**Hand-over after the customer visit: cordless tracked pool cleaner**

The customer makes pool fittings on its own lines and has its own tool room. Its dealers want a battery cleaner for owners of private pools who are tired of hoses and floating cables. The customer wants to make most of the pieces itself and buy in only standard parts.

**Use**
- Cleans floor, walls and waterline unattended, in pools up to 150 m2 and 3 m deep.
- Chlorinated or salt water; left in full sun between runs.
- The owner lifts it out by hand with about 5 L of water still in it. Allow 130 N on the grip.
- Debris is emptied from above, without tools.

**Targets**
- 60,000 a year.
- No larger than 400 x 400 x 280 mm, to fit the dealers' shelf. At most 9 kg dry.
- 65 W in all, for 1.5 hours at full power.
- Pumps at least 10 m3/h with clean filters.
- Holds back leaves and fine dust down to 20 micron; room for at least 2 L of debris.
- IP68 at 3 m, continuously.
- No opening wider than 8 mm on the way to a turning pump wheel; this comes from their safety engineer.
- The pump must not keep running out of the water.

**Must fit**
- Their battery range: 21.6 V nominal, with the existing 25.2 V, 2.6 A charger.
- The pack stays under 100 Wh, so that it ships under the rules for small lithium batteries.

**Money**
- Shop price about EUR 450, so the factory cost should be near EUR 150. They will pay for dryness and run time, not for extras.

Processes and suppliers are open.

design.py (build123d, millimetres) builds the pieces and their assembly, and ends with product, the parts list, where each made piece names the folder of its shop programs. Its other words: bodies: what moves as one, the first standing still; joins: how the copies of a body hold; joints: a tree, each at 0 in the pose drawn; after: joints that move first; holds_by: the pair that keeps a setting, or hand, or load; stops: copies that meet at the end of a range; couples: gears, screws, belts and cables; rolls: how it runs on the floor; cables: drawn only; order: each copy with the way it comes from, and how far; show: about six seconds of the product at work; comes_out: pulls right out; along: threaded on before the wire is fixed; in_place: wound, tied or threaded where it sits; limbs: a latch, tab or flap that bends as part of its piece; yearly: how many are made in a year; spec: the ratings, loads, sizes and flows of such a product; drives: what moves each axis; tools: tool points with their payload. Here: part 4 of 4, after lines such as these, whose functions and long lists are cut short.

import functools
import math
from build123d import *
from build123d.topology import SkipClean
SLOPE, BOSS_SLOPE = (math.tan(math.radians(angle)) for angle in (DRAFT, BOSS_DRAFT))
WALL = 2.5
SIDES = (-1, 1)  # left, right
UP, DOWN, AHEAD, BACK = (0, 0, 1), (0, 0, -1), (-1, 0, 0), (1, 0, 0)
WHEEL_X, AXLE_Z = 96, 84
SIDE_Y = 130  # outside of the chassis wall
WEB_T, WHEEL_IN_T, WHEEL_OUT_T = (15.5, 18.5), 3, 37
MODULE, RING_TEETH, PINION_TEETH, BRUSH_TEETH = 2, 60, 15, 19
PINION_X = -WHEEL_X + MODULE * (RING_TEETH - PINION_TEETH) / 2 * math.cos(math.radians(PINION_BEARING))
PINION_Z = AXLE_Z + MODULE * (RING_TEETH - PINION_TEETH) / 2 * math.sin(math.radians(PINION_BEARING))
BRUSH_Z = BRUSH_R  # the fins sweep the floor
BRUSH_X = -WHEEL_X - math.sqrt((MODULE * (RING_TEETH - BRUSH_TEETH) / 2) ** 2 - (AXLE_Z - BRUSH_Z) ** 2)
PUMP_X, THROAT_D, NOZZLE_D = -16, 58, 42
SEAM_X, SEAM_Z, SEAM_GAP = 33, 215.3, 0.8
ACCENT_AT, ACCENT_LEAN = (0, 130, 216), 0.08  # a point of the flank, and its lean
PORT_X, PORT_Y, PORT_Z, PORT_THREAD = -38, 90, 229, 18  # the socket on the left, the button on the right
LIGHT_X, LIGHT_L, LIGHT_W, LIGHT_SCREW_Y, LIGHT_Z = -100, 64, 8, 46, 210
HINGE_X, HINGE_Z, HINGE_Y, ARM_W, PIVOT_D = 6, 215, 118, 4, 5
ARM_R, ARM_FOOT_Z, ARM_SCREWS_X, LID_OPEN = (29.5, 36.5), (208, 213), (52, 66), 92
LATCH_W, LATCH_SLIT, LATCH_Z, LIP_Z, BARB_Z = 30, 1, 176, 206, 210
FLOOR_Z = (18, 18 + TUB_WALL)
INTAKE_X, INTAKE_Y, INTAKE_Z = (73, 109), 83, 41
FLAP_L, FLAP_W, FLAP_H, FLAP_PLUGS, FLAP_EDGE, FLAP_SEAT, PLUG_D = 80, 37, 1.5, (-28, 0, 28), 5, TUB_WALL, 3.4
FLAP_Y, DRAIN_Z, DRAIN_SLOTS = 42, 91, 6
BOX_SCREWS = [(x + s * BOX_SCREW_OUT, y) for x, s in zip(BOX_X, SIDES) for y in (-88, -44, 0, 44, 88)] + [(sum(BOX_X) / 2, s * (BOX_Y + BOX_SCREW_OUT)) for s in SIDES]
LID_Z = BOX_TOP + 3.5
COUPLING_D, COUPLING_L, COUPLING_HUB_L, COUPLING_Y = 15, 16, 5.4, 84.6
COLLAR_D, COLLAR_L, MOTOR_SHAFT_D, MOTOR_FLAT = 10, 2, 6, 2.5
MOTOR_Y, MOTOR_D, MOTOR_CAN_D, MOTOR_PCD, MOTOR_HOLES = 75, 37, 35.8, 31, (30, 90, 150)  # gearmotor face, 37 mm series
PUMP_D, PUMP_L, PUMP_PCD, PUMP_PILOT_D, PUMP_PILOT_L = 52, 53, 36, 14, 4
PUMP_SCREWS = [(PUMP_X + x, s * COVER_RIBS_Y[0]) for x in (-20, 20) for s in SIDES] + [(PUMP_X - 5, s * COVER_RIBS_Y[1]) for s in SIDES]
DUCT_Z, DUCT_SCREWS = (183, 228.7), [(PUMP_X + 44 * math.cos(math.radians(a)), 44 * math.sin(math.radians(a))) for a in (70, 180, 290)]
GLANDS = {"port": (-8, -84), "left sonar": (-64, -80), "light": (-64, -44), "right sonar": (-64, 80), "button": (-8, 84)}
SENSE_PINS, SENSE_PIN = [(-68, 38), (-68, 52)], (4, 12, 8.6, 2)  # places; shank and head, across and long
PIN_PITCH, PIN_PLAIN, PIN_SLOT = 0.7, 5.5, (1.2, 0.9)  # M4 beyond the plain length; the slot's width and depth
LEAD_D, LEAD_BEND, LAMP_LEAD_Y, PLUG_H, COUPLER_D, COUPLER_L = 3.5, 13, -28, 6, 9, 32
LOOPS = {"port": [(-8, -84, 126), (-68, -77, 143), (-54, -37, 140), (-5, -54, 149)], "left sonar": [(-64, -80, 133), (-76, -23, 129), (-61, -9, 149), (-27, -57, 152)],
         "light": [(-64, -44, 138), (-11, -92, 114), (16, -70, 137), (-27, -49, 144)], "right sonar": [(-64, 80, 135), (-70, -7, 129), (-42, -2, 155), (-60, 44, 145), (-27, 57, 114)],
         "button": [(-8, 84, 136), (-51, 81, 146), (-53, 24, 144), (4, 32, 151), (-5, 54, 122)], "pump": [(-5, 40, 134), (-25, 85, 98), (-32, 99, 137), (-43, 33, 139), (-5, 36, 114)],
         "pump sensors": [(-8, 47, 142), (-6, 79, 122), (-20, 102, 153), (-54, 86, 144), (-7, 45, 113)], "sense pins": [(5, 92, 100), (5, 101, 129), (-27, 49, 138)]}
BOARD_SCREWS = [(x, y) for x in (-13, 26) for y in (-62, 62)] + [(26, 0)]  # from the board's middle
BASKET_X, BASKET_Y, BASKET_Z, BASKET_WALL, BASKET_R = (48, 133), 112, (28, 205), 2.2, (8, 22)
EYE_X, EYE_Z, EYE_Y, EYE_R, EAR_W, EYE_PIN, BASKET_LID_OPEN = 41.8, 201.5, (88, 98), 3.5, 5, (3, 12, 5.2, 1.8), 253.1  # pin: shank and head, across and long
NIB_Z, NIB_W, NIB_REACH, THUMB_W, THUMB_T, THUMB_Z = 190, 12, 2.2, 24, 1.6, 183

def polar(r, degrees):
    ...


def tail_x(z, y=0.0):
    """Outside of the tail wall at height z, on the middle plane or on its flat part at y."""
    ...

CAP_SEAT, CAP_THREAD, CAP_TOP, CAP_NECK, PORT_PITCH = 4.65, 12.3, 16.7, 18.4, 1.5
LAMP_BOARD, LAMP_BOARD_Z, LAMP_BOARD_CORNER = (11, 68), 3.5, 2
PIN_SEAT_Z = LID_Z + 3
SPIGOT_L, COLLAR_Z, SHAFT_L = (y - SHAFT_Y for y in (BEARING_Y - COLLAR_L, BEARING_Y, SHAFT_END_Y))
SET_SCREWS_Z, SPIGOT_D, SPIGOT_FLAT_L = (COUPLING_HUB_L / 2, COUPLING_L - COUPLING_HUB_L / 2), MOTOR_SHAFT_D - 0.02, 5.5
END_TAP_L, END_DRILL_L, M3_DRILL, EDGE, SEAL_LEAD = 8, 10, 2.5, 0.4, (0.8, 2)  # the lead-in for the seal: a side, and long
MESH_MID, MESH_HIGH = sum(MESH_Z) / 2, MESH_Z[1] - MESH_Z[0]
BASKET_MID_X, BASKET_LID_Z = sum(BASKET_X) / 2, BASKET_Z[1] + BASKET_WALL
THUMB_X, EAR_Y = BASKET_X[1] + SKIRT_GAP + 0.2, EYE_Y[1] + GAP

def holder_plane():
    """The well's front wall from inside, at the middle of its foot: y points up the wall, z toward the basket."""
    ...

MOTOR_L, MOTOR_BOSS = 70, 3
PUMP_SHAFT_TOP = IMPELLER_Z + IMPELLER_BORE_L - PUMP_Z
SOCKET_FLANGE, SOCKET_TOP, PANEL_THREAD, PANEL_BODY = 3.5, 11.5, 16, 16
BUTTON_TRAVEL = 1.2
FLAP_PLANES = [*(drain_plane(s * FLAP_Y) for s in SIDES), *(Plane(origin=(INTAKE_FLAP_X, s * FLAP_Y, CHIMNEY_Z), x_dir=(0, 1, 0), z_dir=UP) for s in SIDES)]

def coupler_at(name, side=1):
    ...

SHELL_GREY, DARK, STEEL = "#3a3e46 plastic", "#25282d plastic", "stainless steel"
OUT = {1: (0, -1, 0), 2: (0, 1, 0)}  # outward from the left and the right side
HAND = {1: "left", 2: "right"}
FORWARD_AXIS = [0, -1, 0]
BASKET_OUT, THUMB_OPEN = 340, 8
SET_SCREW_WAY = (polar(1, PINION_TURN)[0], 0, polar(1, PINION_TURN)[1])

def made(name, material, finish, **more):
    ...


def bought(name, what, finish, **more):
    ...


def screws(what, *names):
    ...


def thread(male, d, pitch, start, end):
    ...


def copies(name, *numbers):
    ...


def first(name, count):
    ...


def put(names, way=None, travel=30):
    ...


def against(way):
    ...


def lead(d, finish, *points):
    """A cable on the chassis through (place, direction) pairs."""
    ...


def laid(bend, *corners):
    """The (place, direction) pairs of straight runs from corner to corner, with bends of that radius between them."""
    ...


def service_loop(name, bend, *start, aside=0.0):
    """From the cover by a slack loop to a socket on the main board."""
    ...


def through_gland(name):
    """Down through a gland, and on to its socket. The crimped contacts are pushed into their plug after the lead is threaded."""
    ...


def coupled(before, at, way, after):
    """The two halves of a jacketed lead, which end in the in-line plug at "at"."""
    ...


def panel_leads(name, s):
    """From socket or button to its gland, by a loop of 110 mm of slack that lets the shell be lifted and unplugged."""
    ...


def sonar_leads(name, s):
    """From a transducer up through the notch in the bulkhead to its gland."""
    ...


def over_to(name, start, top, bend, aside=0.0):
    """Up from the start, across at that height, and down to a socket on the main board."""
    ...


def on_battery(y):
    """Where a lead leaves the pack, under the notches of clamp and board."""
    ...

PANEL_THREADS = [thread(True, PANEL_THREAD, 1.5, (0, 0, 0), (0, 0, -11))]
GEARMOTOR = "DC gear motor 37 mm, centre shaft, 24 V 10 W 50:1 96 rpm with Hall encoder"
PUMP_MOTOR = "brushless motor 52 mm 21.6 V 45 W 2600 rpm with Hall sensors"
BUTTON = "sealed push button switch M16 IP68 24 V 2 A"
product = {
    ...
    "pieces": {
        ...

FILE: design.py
        **made("Hinge arm", "PBT-GF30", DARK), **made("Hinge block", "acetal (POM)", DARK), **made("Lid spring", "stainless steel 304", STEEL, flexible=True),
        **made("Track", "rubber EPDM", "#33363d rubber"), **made("Wheel", "acetal (POM)", DARK), **made("Wheel cover", "ASA", SHELL_GREY), **made("Side panel", "ASA", SHELL_GREY),
        **made("Wheel bush", "HDPE", "white plastic"), **made("Retaining disc", "ABS", DARK), **made("Bush", "HDPE", "white plastic"), **made("Pinion bush", "HDPE", "white plastic"),
        **made("Pinion", "acetal (POM)", "white plastic"), **made("Brush gear", "acetal (POM)", "white plastic"),
        **made("Brush core", "ABS", DARK), **made("Brush plug", "acetal (POM)", DARK), **made("Brush sleeve", "rubber EPDM", "#33363d rubber"), **made("Brush bracket", "PBT-GF30", DARK),
        **made("Filter well", "ABS", DARK), **made("Flap", "silicone", "grey rubber"), **made("Float", "foam", "white foam"), **made("Side float", "foam", "black foam"),
        **made("Housing", "PC-ABS V0", "black plastic"), **made("Housing cover", "PC-ABS V0", "black plastic"), **made("Gasket", "silicone", "#c8501e rubber"),
        **made("Motor bracket", "galvanised steel DX51D", "zinc steel"), **made("Pump plate", "aluminium 5052-H32", "aluminium"),

        **made("Drive shaft", "stainless steel 316", STEEL, threads=[thread(False, 3, 0.5, (0, 0, SHAFT_L), (0, 0, SHAFT_L - END_TAP_L))]),
        **made("Impeller", "PBT-GF30", DARK), **made("Duct", "ABS", DARK),
        **made("Sense pin", "stainless steel 316", STEEL, threads=[thread(True, SENSE_PIN[0], PIN_PITCH, (0, 0, -SENSE_PIN[1]), (0, 0, -PIN_PLAIN))]),
        **made("Battery clamp", "PC-ABS V0", "black plastic"), **made("Battery pad", "foam", "black foam"),
        **made("Main board", "FR4", "green"), **made("Indicator board", "FR4", "green"),
        **made("Basket", "PP", "white plastic"), **made("Basket lid", "PP", "white plastic"), **made("Basket handle", "PP", "white plastic"), **made("Filter holder", "PP", "white plastic"),
        **made("Long mesh", "fabric", "light grey fabric"), **made("Short mesh", "fabric", "light grey fabric"),

        **bought("Gearmotor case", GEARMOTOR, "zinc steel", grams=275, threads=[thread(False, 3, 0.5, (*polar(MOTOR_PCD / 2, a), 0), (*polar(MOTOR_PCD / 2, a), -5)) for a in MOTOR_HOLES]),
        **bought("Gearmotor output", GEARMOTOR, "steel", grams=5),
        **bought("Pump stator", PUMP_MOTOR, "black paint", grams=400, threads=[thread(False, 3, 0.5, (*polar(PUMP_PCD / 2, a), 0), (*polar(PUMP_PCD / 2, a), -5)) for a in range(45, 360, 90)]),
        **bought("Pump rotor", PUMP_MOTOR, STEEL, grams=140, material="stainless steel 316", threads=[thread(False, 3, 0.5, (0, 0, PUMP_SHAFT_TOP), (0, 0, PUMP_SHAFT_TOP - 9))]),
        **bought("Battery", "lithium-ion battery pack 6S2P 21.6 V 4.6 Ah 99 Wh with protection board and thermistor", "#2a5fb0 plastic", grams=620),
        **bought("Bearing outer ring", "BEARING 688", "steel"), **bought("Bearing inner ring", "BEARING 688", "steel"),
        **bought("Shaft seal", "twin-lip shaft seal 8 x 16 x 5 FKM with stainless spring", "#5a3a28 rubber", material="rubber FKM", grams=1.5),
        **bought("Gland", "GLAND M12", "black plastic", material="PA6"),
        **bought("Gland nut", "nylon lock nut M12 x 1.5", "black plastic", material="PA6", grams=1, threads=[thread(False, 12, 1.5, (0, 0, 0), (0, 0, 4))]),
        **bought("Panel nut", "nylon lock nut M16 x 1.5, thin", "black plastic", material="PA6", grams=1, threads=[thread(False, PANEL_THREAD, 1.5, (0, 0, 0), (0, 0, 3))]),
        **bought("Charging socket", "potted charging socket, 2 poles, IP68 30 V 5 A", "black plastic", material="PA6", grams=12,
                 threads=[*PANEL_THREADS, thread(True, PORT_THREAD, PORT_PITCH, (0, 0, SOCKET_TOP), (0, 0, 5.2))]),
        **bought("Button body", BUTTON, "black plastic", material="PA6", grams=10, threads=PANEL_THREADS), **bought("Button plunger", BUTTON, "grey plastic", material="PA6", grams=2),
        **bought("Transducer", "potted ultrasonic sensor M16 IP68 5 V 0.05 W, 3.3 V logic", "black plastic", material="PA6", grams=10, threads=PANEL_THREADS),
        **bought("Cap seal", "ORING 17x1.5", "black rubber", material="rubber EPDM"), **bought("Pin seal", "ORING 4x1.5", "black rubber", material="rubber EPDM"),
        **bought("Lead coupler", "keyed in-line plug and socket, 4 poles, IP68 30 V 4 A", "black plastic", material="PVC", grams=4),
        **bought("Coupling", "Oldham coupling 15 x 16, bores 6, 1.6 N m", "aluminium", grams=6, threads=[thread(False, 3, 0.5, (COUPLING_D / 2, 0, z), (MOTOR_SHAFT_D / 2, 0, z)) for z in SET_SCREWS_Z]),
        **bought("Hinge pin", "grooved pin with round head, ISO 8746 3 x 12", STEEL, material="stainless steel 316", grams=1),
        **bought("Set screw", "ISO4026 M3x4", STEEL, material="stainless steel 316"),
        **bought("Pin nut", "ISO4032 M4", STEEL, material="stainless steel 316"),
        **bought("Fine filter", "pleated polyester filter panel in a TPE frame, 10 micron", "white fabric", material="TPE", grams=60), **bought("Desiccant", "silica gel bag 5 g", "white paper", grams=5),
        **bought("Potting", "polyurethane potting resin", "black plastic", grams=3),
        # The M3 screws and the set screws carry a locking patch
        **screws("TAPPING 2.9x13", "Arm"), **screws("TAPPING 2.9x9.5", "Mount", "Block", "Light", "Grille", "Brush", "Plate", "Clamp", "Board", "Basket"),
        **screws("TAPPING 3.5x9.5", "Tail"), **screws("TAPPING 3.5x13", "Handle", "Bracket", "Housing", "Duct", "Well"), **screws("TAPPING 4.2x13", "Nose", "Wheel", "Foot"),
        **screws("ISO7045 M3x5", "Gearmotor"), **screws("ISO7045 M3x6", "Pump"), **screws("ISO7045 M3x10", "Pinion", "Impeller"),
    },
    "bodies": {
        "chassis": ["Chassis-1"],
        **{f"{HAND[n]} {end} wheel": [f"Wheel-{2 * n - k}", f"Wheel cover-{2 * n - k}"] for n in HAND for end, k in (("front", 1), ("rear", 0))},
        **{f"{HAND[n]} pinion": [f"{name}-{n}" for name in ("Pinion", "Pinion screw", "Drive shaft", "Coupling", "Gearmotor output", "Bearing inner ring")] + copies("Set screw", 2 * n - 1, 2 * n) for n in HAND},
        **{f"{HAND[n]} brush": [f"{name}-{n}" for name in ("Brush core", "Brush sleeve", "Brush plug", "Brush gear", "Brush screw")] + [f"Bush-{2 + n}"] for n in HAND},
        "impeller": ["Impeller-1", "Impeller screw-1", "Pump rotor-1"],
        "lid": ["Lid-1", *first("Hinge arm", 2), *first("Arm screw", 4), *first("Lid spring", 2)],
        "basket": ["Basket-1", *first("Hinge pin", 2), *first("Long mesh", 2), *first("Short mesh", 2), *copies("Flap", 3, 4)],
        "basket lid": ["Basket lid-1", "Basket handle-1", *first("Basket screw", 2)],
        "fine filter": ["Filter holder-1", "Fine filter-1"],
        "cap": ["Port cap-1"],
        "button": ["Button plunger-1"],
    },
    "joins": [
        *([f"Wheel cover-{n}", f"Wheel-{n}", "snap"] for n in range(1, 5)),
        *([f"Side panel-{n}", "Chassis-1", "snap"] for n in HAND),
        *([f"{name}-{n}", on, "press"] for n in HAND for name, on in (("Bush", "Chassis-1"), ("Pinion bush", "Chassis-1"), ("Bearing outer ring", "Housing-1"), ("Shaft seal", "Housing-1"),
                                                                      ("Bearing inner ring", f"Drive shaft-{n}"), ("Side float", f"Side panel-{n}"), ("Hinge pin", "Basket-1"), ("Lid spring", "Lid-1"))),
        *([f"{name}-{n + k}", f"Brush core-{n}", "press"] for n in HAND for name, k in (("Bush", 2), ("Brush plug", 0), ("Brush sleeve", 0))),
        ["Shaft seal-3", "Housing cover-1", "press"], ["Fine filter-1", "Filter holder-1", "press"],
        *([f"Flap-{n}", "Chassis-1" if n < 3 else "Basket-1", "snap"] for n in range(1, 5)),
        *(["Basket-1", f"{name} mesh-{n}", "overmould"] for name in ("Long", "Short") for n in HAND),
        ["Left bezel-1", "Shell-1", "snap"], ["Right bezel-1", "Shell-1", "snap"], ["Float-1", "Chassis-1", "glue"],
        ["Battery pad-1", "Housing-1", "glue"], ["Battery pad-2", "Battery clamp-1", "glue"], ["Potting-1", "Light guide-1", "glue"], ["Desiccant-1", "Housing-1", "glue"],
    ],
    "joints": [
        *({"name": f"{HAND[n]} {name}", "type": "hinge", "on": "chassis", "moves": f"{HAND[n]} {name}", "at": [x, OUT[n][1] * y, z], "axis": FORWARD_AXIS}
          for n in HAND for name, x, y, z in (("front wheel", -WHEEL_X, SIDE_Y + WEB_T[0], AXLE_Z), ("rear wheel", WHEEL_X, SIDE_Y + WEB_T[0], AXLE_Z),
                                              ("pinion", PINION_X, SIDE_Y, PINION_Z), ("brush", BRUSH_X, SIDE_Y, BRUSH_Z))),
        {"name": "impeller", "type": "hinge", "on": "chassis", "moves": "impeller", "at": [PUMP_X, 0, LID_Z], "axis": [0, 0, 1]},
        {"name": "lid", "type": "hinge", "on": "chassis", "moves": "lid", "at": [HINGE_X, 0, HINGE_Z], "axis": [0, -1, 0], "range": [0, LID_OPEN], "after": {"latch": 4}, "holds_by": "hand"},
        {"name": "basket", "type": "slide", "on": "chassis", "moves": "basket", "at": [BASKET_MID_X, 0, BASKET_Z[0]], "axis": [0, 0, 1], "range": [0, BASKET_OUT], "after": {"lid": LID_OPEN}, "comes_out": True, "holds_by": "hand"},
        {"name": "basket lid", "type": "hinge", "on": "basket", "moves": "basket lid", "at": [EYE_X, 0, EYE_Z], "axis": [0, -1, 0], "range": [0, BASKET_LID_OPEN],
         "after": {"lid": LID_OPEN, "basket": BASKET_OUT, "thumb latch": THUMB_OPEN}, "holds_by": "hand"},
        {"name": "fine filter", "type": "slide", "on": "chassis", "moves": "fine filter", "at": list(holder_plane().origin), "axis": list(holder_plane().y_dir), "range": [0, 155],
         "after": {"lid": LID_OPEN, "basket": BASKET_OUT}, "comes_out": True, "holds_by": "hand"},
        {"name": "cap", "type": "screw", "on": "chassis", "moves": "cap", "at": [PORT_X, -PORT_Y, PORT_Z], "axis": [0, 0, 1], "pitch": PORT_PITCH, "range": [0, 1800], "comes_out": True},
        {"name": "button", "type": "slide", "on": "chassis", "moves": "button", "at": [PORT_X, PORT_Y, PORT_Z], "axis": [0, 0, -1], "range": [0, BUTTON_TRAVEL], "holds_by": ["Button plunger-1", "Button body-1"]},
    ],
    "limbs": [
        {"name": "latch", "of": "Shell-1", "box": [[135, -(LATCH_W + LATCH_SLIT) / 2, LATCH_Z], [155, (LATCH_W + LATCH_SLIT) / 2, SEAM_Z]], "at": [tail_x(LATCH_Z) - WALL / 2, 0, LATCH_Z], "axis": [0, -1, 0], "range": [0, 4]},
        {"name": "thumb latch", "of": "Basket lid-1", "box": [[BASKET_X[1], -THUMB_W / 2 - 0.5, THUMB_Z - 1], [145, THUMB_W / 2 + 0.5, BASKET_Z[1] - 0.2]], "at": [THUMB_X + THUMB_T / 2, 0, BASKET_Z[1] - 0.2],
         "axis": [0, -1, 0], "range": [0, THUMB_OPEN]},
        *({"name": f"{name} flap", "of": f"Flap-{n}", "box": [[-FLAP_L, FLAP_EDGE, -0.1], [FLAP_L, FLAP_W, 3]], "at": list(plane.from_local_coords((0, FLAP_EDGE, FLAP_H / 2))), "axis": list(plane.x_dir), "range": [0, 60]}
          for n, (name, plane) in enumerate(zip(("left drain", "right drain", "left intake", "right intake"), FLAP_PLANES), 1)),
    ],
    "stops": [{"joint": "lid", "at": 0, "between": ["Lid-1", "Shell-1"]}, {"joint": "lid", "at": LID_OPEN, "between": ["Hinge arm-1", "Shell-1"]},
              {"joint": "basket", "at": 0, "between": ["Basket-1", "Filter well-1"]}, {"joint": "fine filter", "at": 0, "between": ["Filter holder-1", "Chassis-1"]},
              {"joint": "basket lid", "at": 0, "between": ["Basket lid-1", "Basket-1"]}, {"joint": "basket lid", "at": BASKET_LID_OPEN, "between": ["Basket handle-1", "Basket-1"]}],
    "couples": [couple for n in HAND for couple in (
        {"follows": f"{HAND[n]} pinion", "drive": f"{HAND[n]} front wheel", "ratio": RING_TEETH / PINION_TEETH, "between": [f"Pinion-{n}", f"Wheel-{2 * n - 1}"]},
        {"follows": f"{HAND[n]} brush", "drive": f"{HAND[n]} front wheel", "ratio": RING_TEETH / BRUSH_TEETH, "between": [f"Brush gear-{n}", f"Wheel-{2 * n - 1}"]},
        {"follows": f"{HAND[n]} rear wheel", "drive": f"{HAND[n]} front wheel", "between": [f"Wheel-{2 * n}", f"Wheel-{2 * n - 1}"], "belt": f"Track-{n}"})],
    # 10 W at 4800 rpm through 50:1 and 4:1 give 24 rpm at the wheels at 24 V: 11 m/min, and 1.7 N m after losses; the current limit gives 4 N m.
    # The impeller's lead of 50 mm takes 0.12 N m with its seal at 2600 rpm and 11.5 m3/h. That leaves the 42 mm nozzle at 2.3 m/s and presses the robot onto a wall with 7.3 N,
    # or 0.58 N m about the front axle (0.42 at 85% of the flow). Flooded it weighs under 2 N, which a grip of 0.45 carries with the drag; its buoyancy lies 2.5 above
    # its centre of mass and peels it off with under 0.1 N m. With more than about 250 g of sand it keeps to the floor.
    "drives": [*({"joint": f"{HAND[n]} front wheel", "by": [f"Gearmotor case-{n}", f"Gearmotor output-{n}"], "rated": 1.7, "peak": 4, "speed": 144} for n in HAND),
               {"joint": "impeller", "by": ["Pump stator-1", "Pump rotor-1"], "rated": 0.13, "peak": 0.3, "speed": 15600}],
    "rolls": {"along": [-1, 0, 0], "wheels": [[f"{HAND[n]} front wheel", f"Wheel-{2 * n - 1}"] for n in HAND]},
    "tools": [{"on": "Basket-1", "at": [BASKET_MID_X, 0, MESH_MID], "payload_kg": 1}],
    # At full power the pump motor sheds about 8 W through its plate and the wetted cover, and runs 25 K over the water; the other 10 W leave the air in the housing 14 K over it.
    # Rails: VBAT, 21.6 V from the battery through the 5 A fuse F1, 3 A in all; VSW, the same behind the power switch Q10; +5V, 0.5 A from the step-down converter U2, fed by VSW or, through a damping resistor, by the charger;
    # +3V3, 0.3 A from the regulator U3; +12V, 20 mA from U10 for the gate drivers.
    # Left and right gearmotor: H-bridges U5 and U6 (0.85 A peak), encoders to the controller, by one six-core lead each.
    # Pump motor: half bridges U7 to U9 with Q1 to Q6 (5 A peak) by a three-core lead, Hall sensors by a five-core lead.
    # Charging socket: 25.2 V, 2.6 A, by a two-core lead through the switch Q13, diode D1 and the fuse to the battery's protection board. Q13 is off unless the thermistor reads 0 to 45 C.
    # Button, sense pins and thermistor (two cores each) and both transducers (four cores): inputs of the controller U1.
    # Indicator board: +5V and the switches Q7 to Q9, by a four-core lead. There is no brake and no stop button.
    # A press on the button switches VSW on, and the controller holds it. Held for 2.5 s it resets the controller by a timer of its own, which stops all drives and lets VSW go.
    # The sense pins' leads end in ring tags under the nuts, and each gland has its own sealing ring; neither is drawn
    "cables": [
        *panel_leads("port", -1), *panel_leads("button", 1), *sonar_leads("left sonar", -1), *sonar_leads("right sonar", 1),
        *coupled([((LIGHT_X, LAMP_LEAD_Y, LIGHT_Z + LAMP_BOARD_Z), DOWN), ((LIGHT_X, LAMP_LEAD_Y, LIGHT_Z), DOWN)], coupler_at("light"), (0, 1, 0),
                 [*laid(LEAD_BEND, coupler_at("light"), (LIGHT_X, 36, 197), (-72, 36, 198), (*GLANDS["light"], 200), (*GLANDS["light"], LID_Z))[1:-1], *through_gland("light")]),
        *(lead(2, finish, *over_to("battery", on_battery(y), top, 7, aside)) for finish, y, top, aside in (("red plastic", 2.4, 110, -2), ("black plastic", 0.2, 106, 2))),
        lead(1.6, "white plastic", *over_to("thermistor", on_battery(-2.2), 106, 7)),
        *(lead(4, "grey plastic", *over_to(f"{HAND[n]} motor", (PINION_X, s * (MOTOR_Y - MOTOR_L + 4), PINION_Z + 15), 140, LEAD_BEND)) for s, n in zip(SIDES, HAND)),
        *(lead(d, "grey plastic", *service_loop(name, bend, (x, math.sqrt((PUMP_D / 2 - 0.5) ** 2 - (x - PUMP_X) ** 2), z)))
          for name, d, bend in (("pump", 4, LEAD_BEND), ("pump sensors", 3, 11)) for x, _, z in LOOPS[name][:1]),
        *(lead(1.2, "white plastic", *service_loop("sense pins", 11, (x, y, PIN_SEAT_Z - SENSE_PIN[1]), (x, y, 139), aside=-0.8 * s)) for s, (x, y) in zip(SIDES, SENSE_PINS)),
    ],
    "order": [
        {"group": "pump", "steps": [put(["Pump stator-1", "Pump rotor-1"]), put("Pump plate-1", UP, 60), put(first("Pump screw", 4), UP, 10)]},
        # Each lip seal goes on last, from the wet side, over a sleeve that covers the shaft's flat
        {"group": "cover", "steps": [
            put("Housing cover-1"), put(first("Pin seal", 2), UP), put(first("Sense pin", 2), UP), put(first("Pin nut", 2), DOWN),
            put(first("Gland", 5), UP), put(first("Gland nut", 5), DOWN), put("@pump", DOWN, 70), put(first("Plate screw", len(PUMP_SCREWS)), DOWN, 70), put("Shaft seal-3", UP, 60)]},
        *({"group": f"{HAND[n]} drive", "steps": [
            put([f"Gearmotor case-{n}", f"Gearmotor output-{n}"]), put(f"Motor bracket-{n}", OUT[n]), put(copies("Gearmotor screw", 3 * n - 2, 3 * n - 1, 3 * n), OUT[n]),
            put(f"Coupling-{n}", OUT[n]), put(f"Set screw-{2 * n - 1}", SET_SCREW_WAY)]} for n in HAND),
        *({"group": f"{HAND[n]} shaft", "steps": [put(f"Drive shaft-{n}"), put([f"Bearing outer ring-{n}", f"Bearing inner ring-{n}"], OUT[n])]} for n in HAND),
        {"group": "sealed unit", "steps": [
            put("Housing-1"),
            *(put(name, UP, 140) for name in ("Battery pad-1", "Battery-1", "Battery pad-2", "Battery clamp-1", first("Clamp screw", 2), "Main board-1", first("Board screw", len(BOARD_SCREWS)))),
            *(put(f"@{HAND[n]} drive", UP, 90) for n in HAND), put(first("Mount screw", 4), UP, 80),
            *(step for n in HAND for step in (put(f"@{HAND[n]} shaft", OUT[n], 40), put(f"Set screw-{2 * n}", SET_SCREW_WAY), put(f"Shaft seal-{n}", OUT[n]))),
            {"put": ["Desiccant-1"], "path": [[-3, 0, 0], [0, 0, 60]]}, put("Gasket-1", UP), put("@cover", UP, 80), put(first("Housing screw", len(BOX_SCREWS)), UP),
            put("Impeller-1", UP), put("Impeller screw-1", UP), put("Duct-1", UP, 60), put(first("Duct screw", 3), UP, 60)]},
        {"group": "filter", "steps": [put("Filter holder-1"), put("Fine filter-1", (1, 0, -SLOPE))]},
        {"group": "basket lid", "steps": [put("Basket lid-1"), put("Basket handle-1", UP), put(first("Basket screw", 2), DOWN)]},
        {"group": "basket", "steps": [put([*first("Long mesh", 2), *first("Short mesh", 2)]), put("Basket-1", DOWN, 180), put(copies("Flap", 3, 4), UP, 170),
                                      put("@basket lid", UP), *(put(f"Hinge pin-{n}", OUT[n]) for n in HAND)]},
        *({"group": f"{HAND[n]} panel", "steps": [put(f"Side panel-{n}"), put(f"Side float-{n}", against(OUT[n]), 60)]} for n in HAND),
        {"group": "lid", "steps": [put("Lid-1"), put(first("Lid spring", 2), DOWN)]},
        {"group": "light", "steps": [put("Light guide-1"), put("Indicator board-1", DOWN), {"put": ["Potting-1"], "in_place": "poured"}]},
        *({"group": f"{HAND[n]} accent", "steps": [put(f"{HAND[n].title()} bezel-1"), put(f"{HAND[n].title()} accent-1", (0, -OUT[n][1], -ACCENT_LEAN))]} for n in HAND),
        *({"group": f"{HAND[n]} hinge", "steps": [put(f"Hinge block-{n}"), put(f"Hinge arm-{n}", OUT[n])]} for n in HAND),
        {"group": "top", "steps": [
            put("Shell-1"), put("Outlet grille-1", UP), put(first("Grille screw", 2), UP), put("Charging socket-1", UP), put(["Button body-1", "Button plunger-1"], UP), put(copies("Panel nut", 3, 4), DOWN, 130),
            put("Cap seal-1", UP), put("Port cap-1", UP), put(first("Transducer", 2), AHEAD), put(copies("Panel nut", 1, 2), BACK), put("@light", DOWN, 130), put(first("Light screw", 2), DOWN, 130),
            put("Handle-1", DOWN, 90), put(first("Handle screw", 2), DOWN, 100), *(put(f"@{HAND[n]} accent", (0, OUT[n][1], ACCENT_LEAN)) for n in HAND),
            *(put(f"@{HAND[n]} hinge", DOWN, 130) for n in HAND), put(first("Block screw", 4), DOWN, 130),
            {"put": ["@lid"], "path": [[3, 0, 0], [0, 0, 40]]}, put(first("Arm screw", 4), DOWN, 130)]},
        *({"group": f"{HAND[n]} brush", "steps": [put(f"Brush core-{n}"), put(f"Bush-{2 + n}", against(OUT[n])), put(f"Brush sleeve-{n}", against(OUT[n]), 130), put(f"Brush plug-{n}", OUT[n])]} for n in HAND),
        {"group": "brushes", "steps": [put("Brush bracket-1"), *(put(f"@{HAND[n]} brush", OUT[n]) for n in HAND)]},
        put("Chassis-1"), {"put": ["Float-1"], "path": [[3, 0, 0], [0, 0, 80]]}, *(put(f"Bush-{n}", OUT[n]) for n in HAND),
        put("@sealed unit", UP, 180), *(put(f"Pinion bush-{n}", OUT[n]) for n in HAND), put(first("Foot screw", 4), DOWN),
        put("Filter well-1", UP, 180), put(first("Well screw", 4), DOWN), put(copies("Flap", 1, 2), BACK), put("@filter", holder_plane().y_dir, 180), put("@basket", UP, 180),
        put(first("Lead coupler", 5), UP, 90), put("@top", UP, 150), put(first("Nose screw", 2), AHEAD, 50), put(first("Tail screw", 2), BACK),
        put("@brushes", DOWN, 120), put(first("Bracket screw", 2), DOWN),
        *(put(names, OUT[n], 60) for n in HAND for names in (
            [f"Pinion-{n}", f"Brush gear-{n}"], [f"Pinion screw-{n}", f"Brush screw-{n}"], *(copies(name, 2 * n - 1, 2 * n) for name in ("Wheel bush", "Wheel", "Retaining disc", "Wheel screw")),
            f"Track-{n}", f"@{HAND[n]} panel", copies("Wheel cover", 2 * n - 1, 2 * n))),
    ],
    "show": [
        {"light": True, "seconds": 0.3},
        {"move": {"impeller": 1440, "roll": 350}, "seconds": 2.1, "steady": True},
        {"move": {"impeller": 2160, "roll": 180}, "seconds": 1, "steady": True},
        {"move": {"latch": 4}, "seconds": 0.2},
        {"move": {"lid": 15}, "seconds": 0.2},
        {"move": {"lid": LID_OPEN, "latch": 0}, "seconds": 0.7},
        {"move": {"basket": 190}, "seconds": 1},
        {"move": {"thumb latch": THUMB_OPEN}, "seconds": 0.2},
        {"move": {"basket lid": 100}, "seconds": 0.6},
    ],
    "spec": {"size": [360, 360, 249], "grams": 8000, "volts": 21.6, "watts": 65, "ip": 68, "run_hours": 1.5,  # at full power; 3 hours at the mean draw of 33 W
             "loads": [{"on": "Handle-1", "newtons": 130, "way": [-1, 0, 0]}],  # lifted out nose first, with 5 L of water in it
             "flows": [{"of": "water", "bar": 0.05, "in": [sum(INTAKE_X) / 2, FLAP_Y, FLOOR_Z[1]], "out": [PUMP_X + 12, 3, DUCT_Z[1]], "open": {"left intake flap": 60, "right intake flap": 60}}]},
}
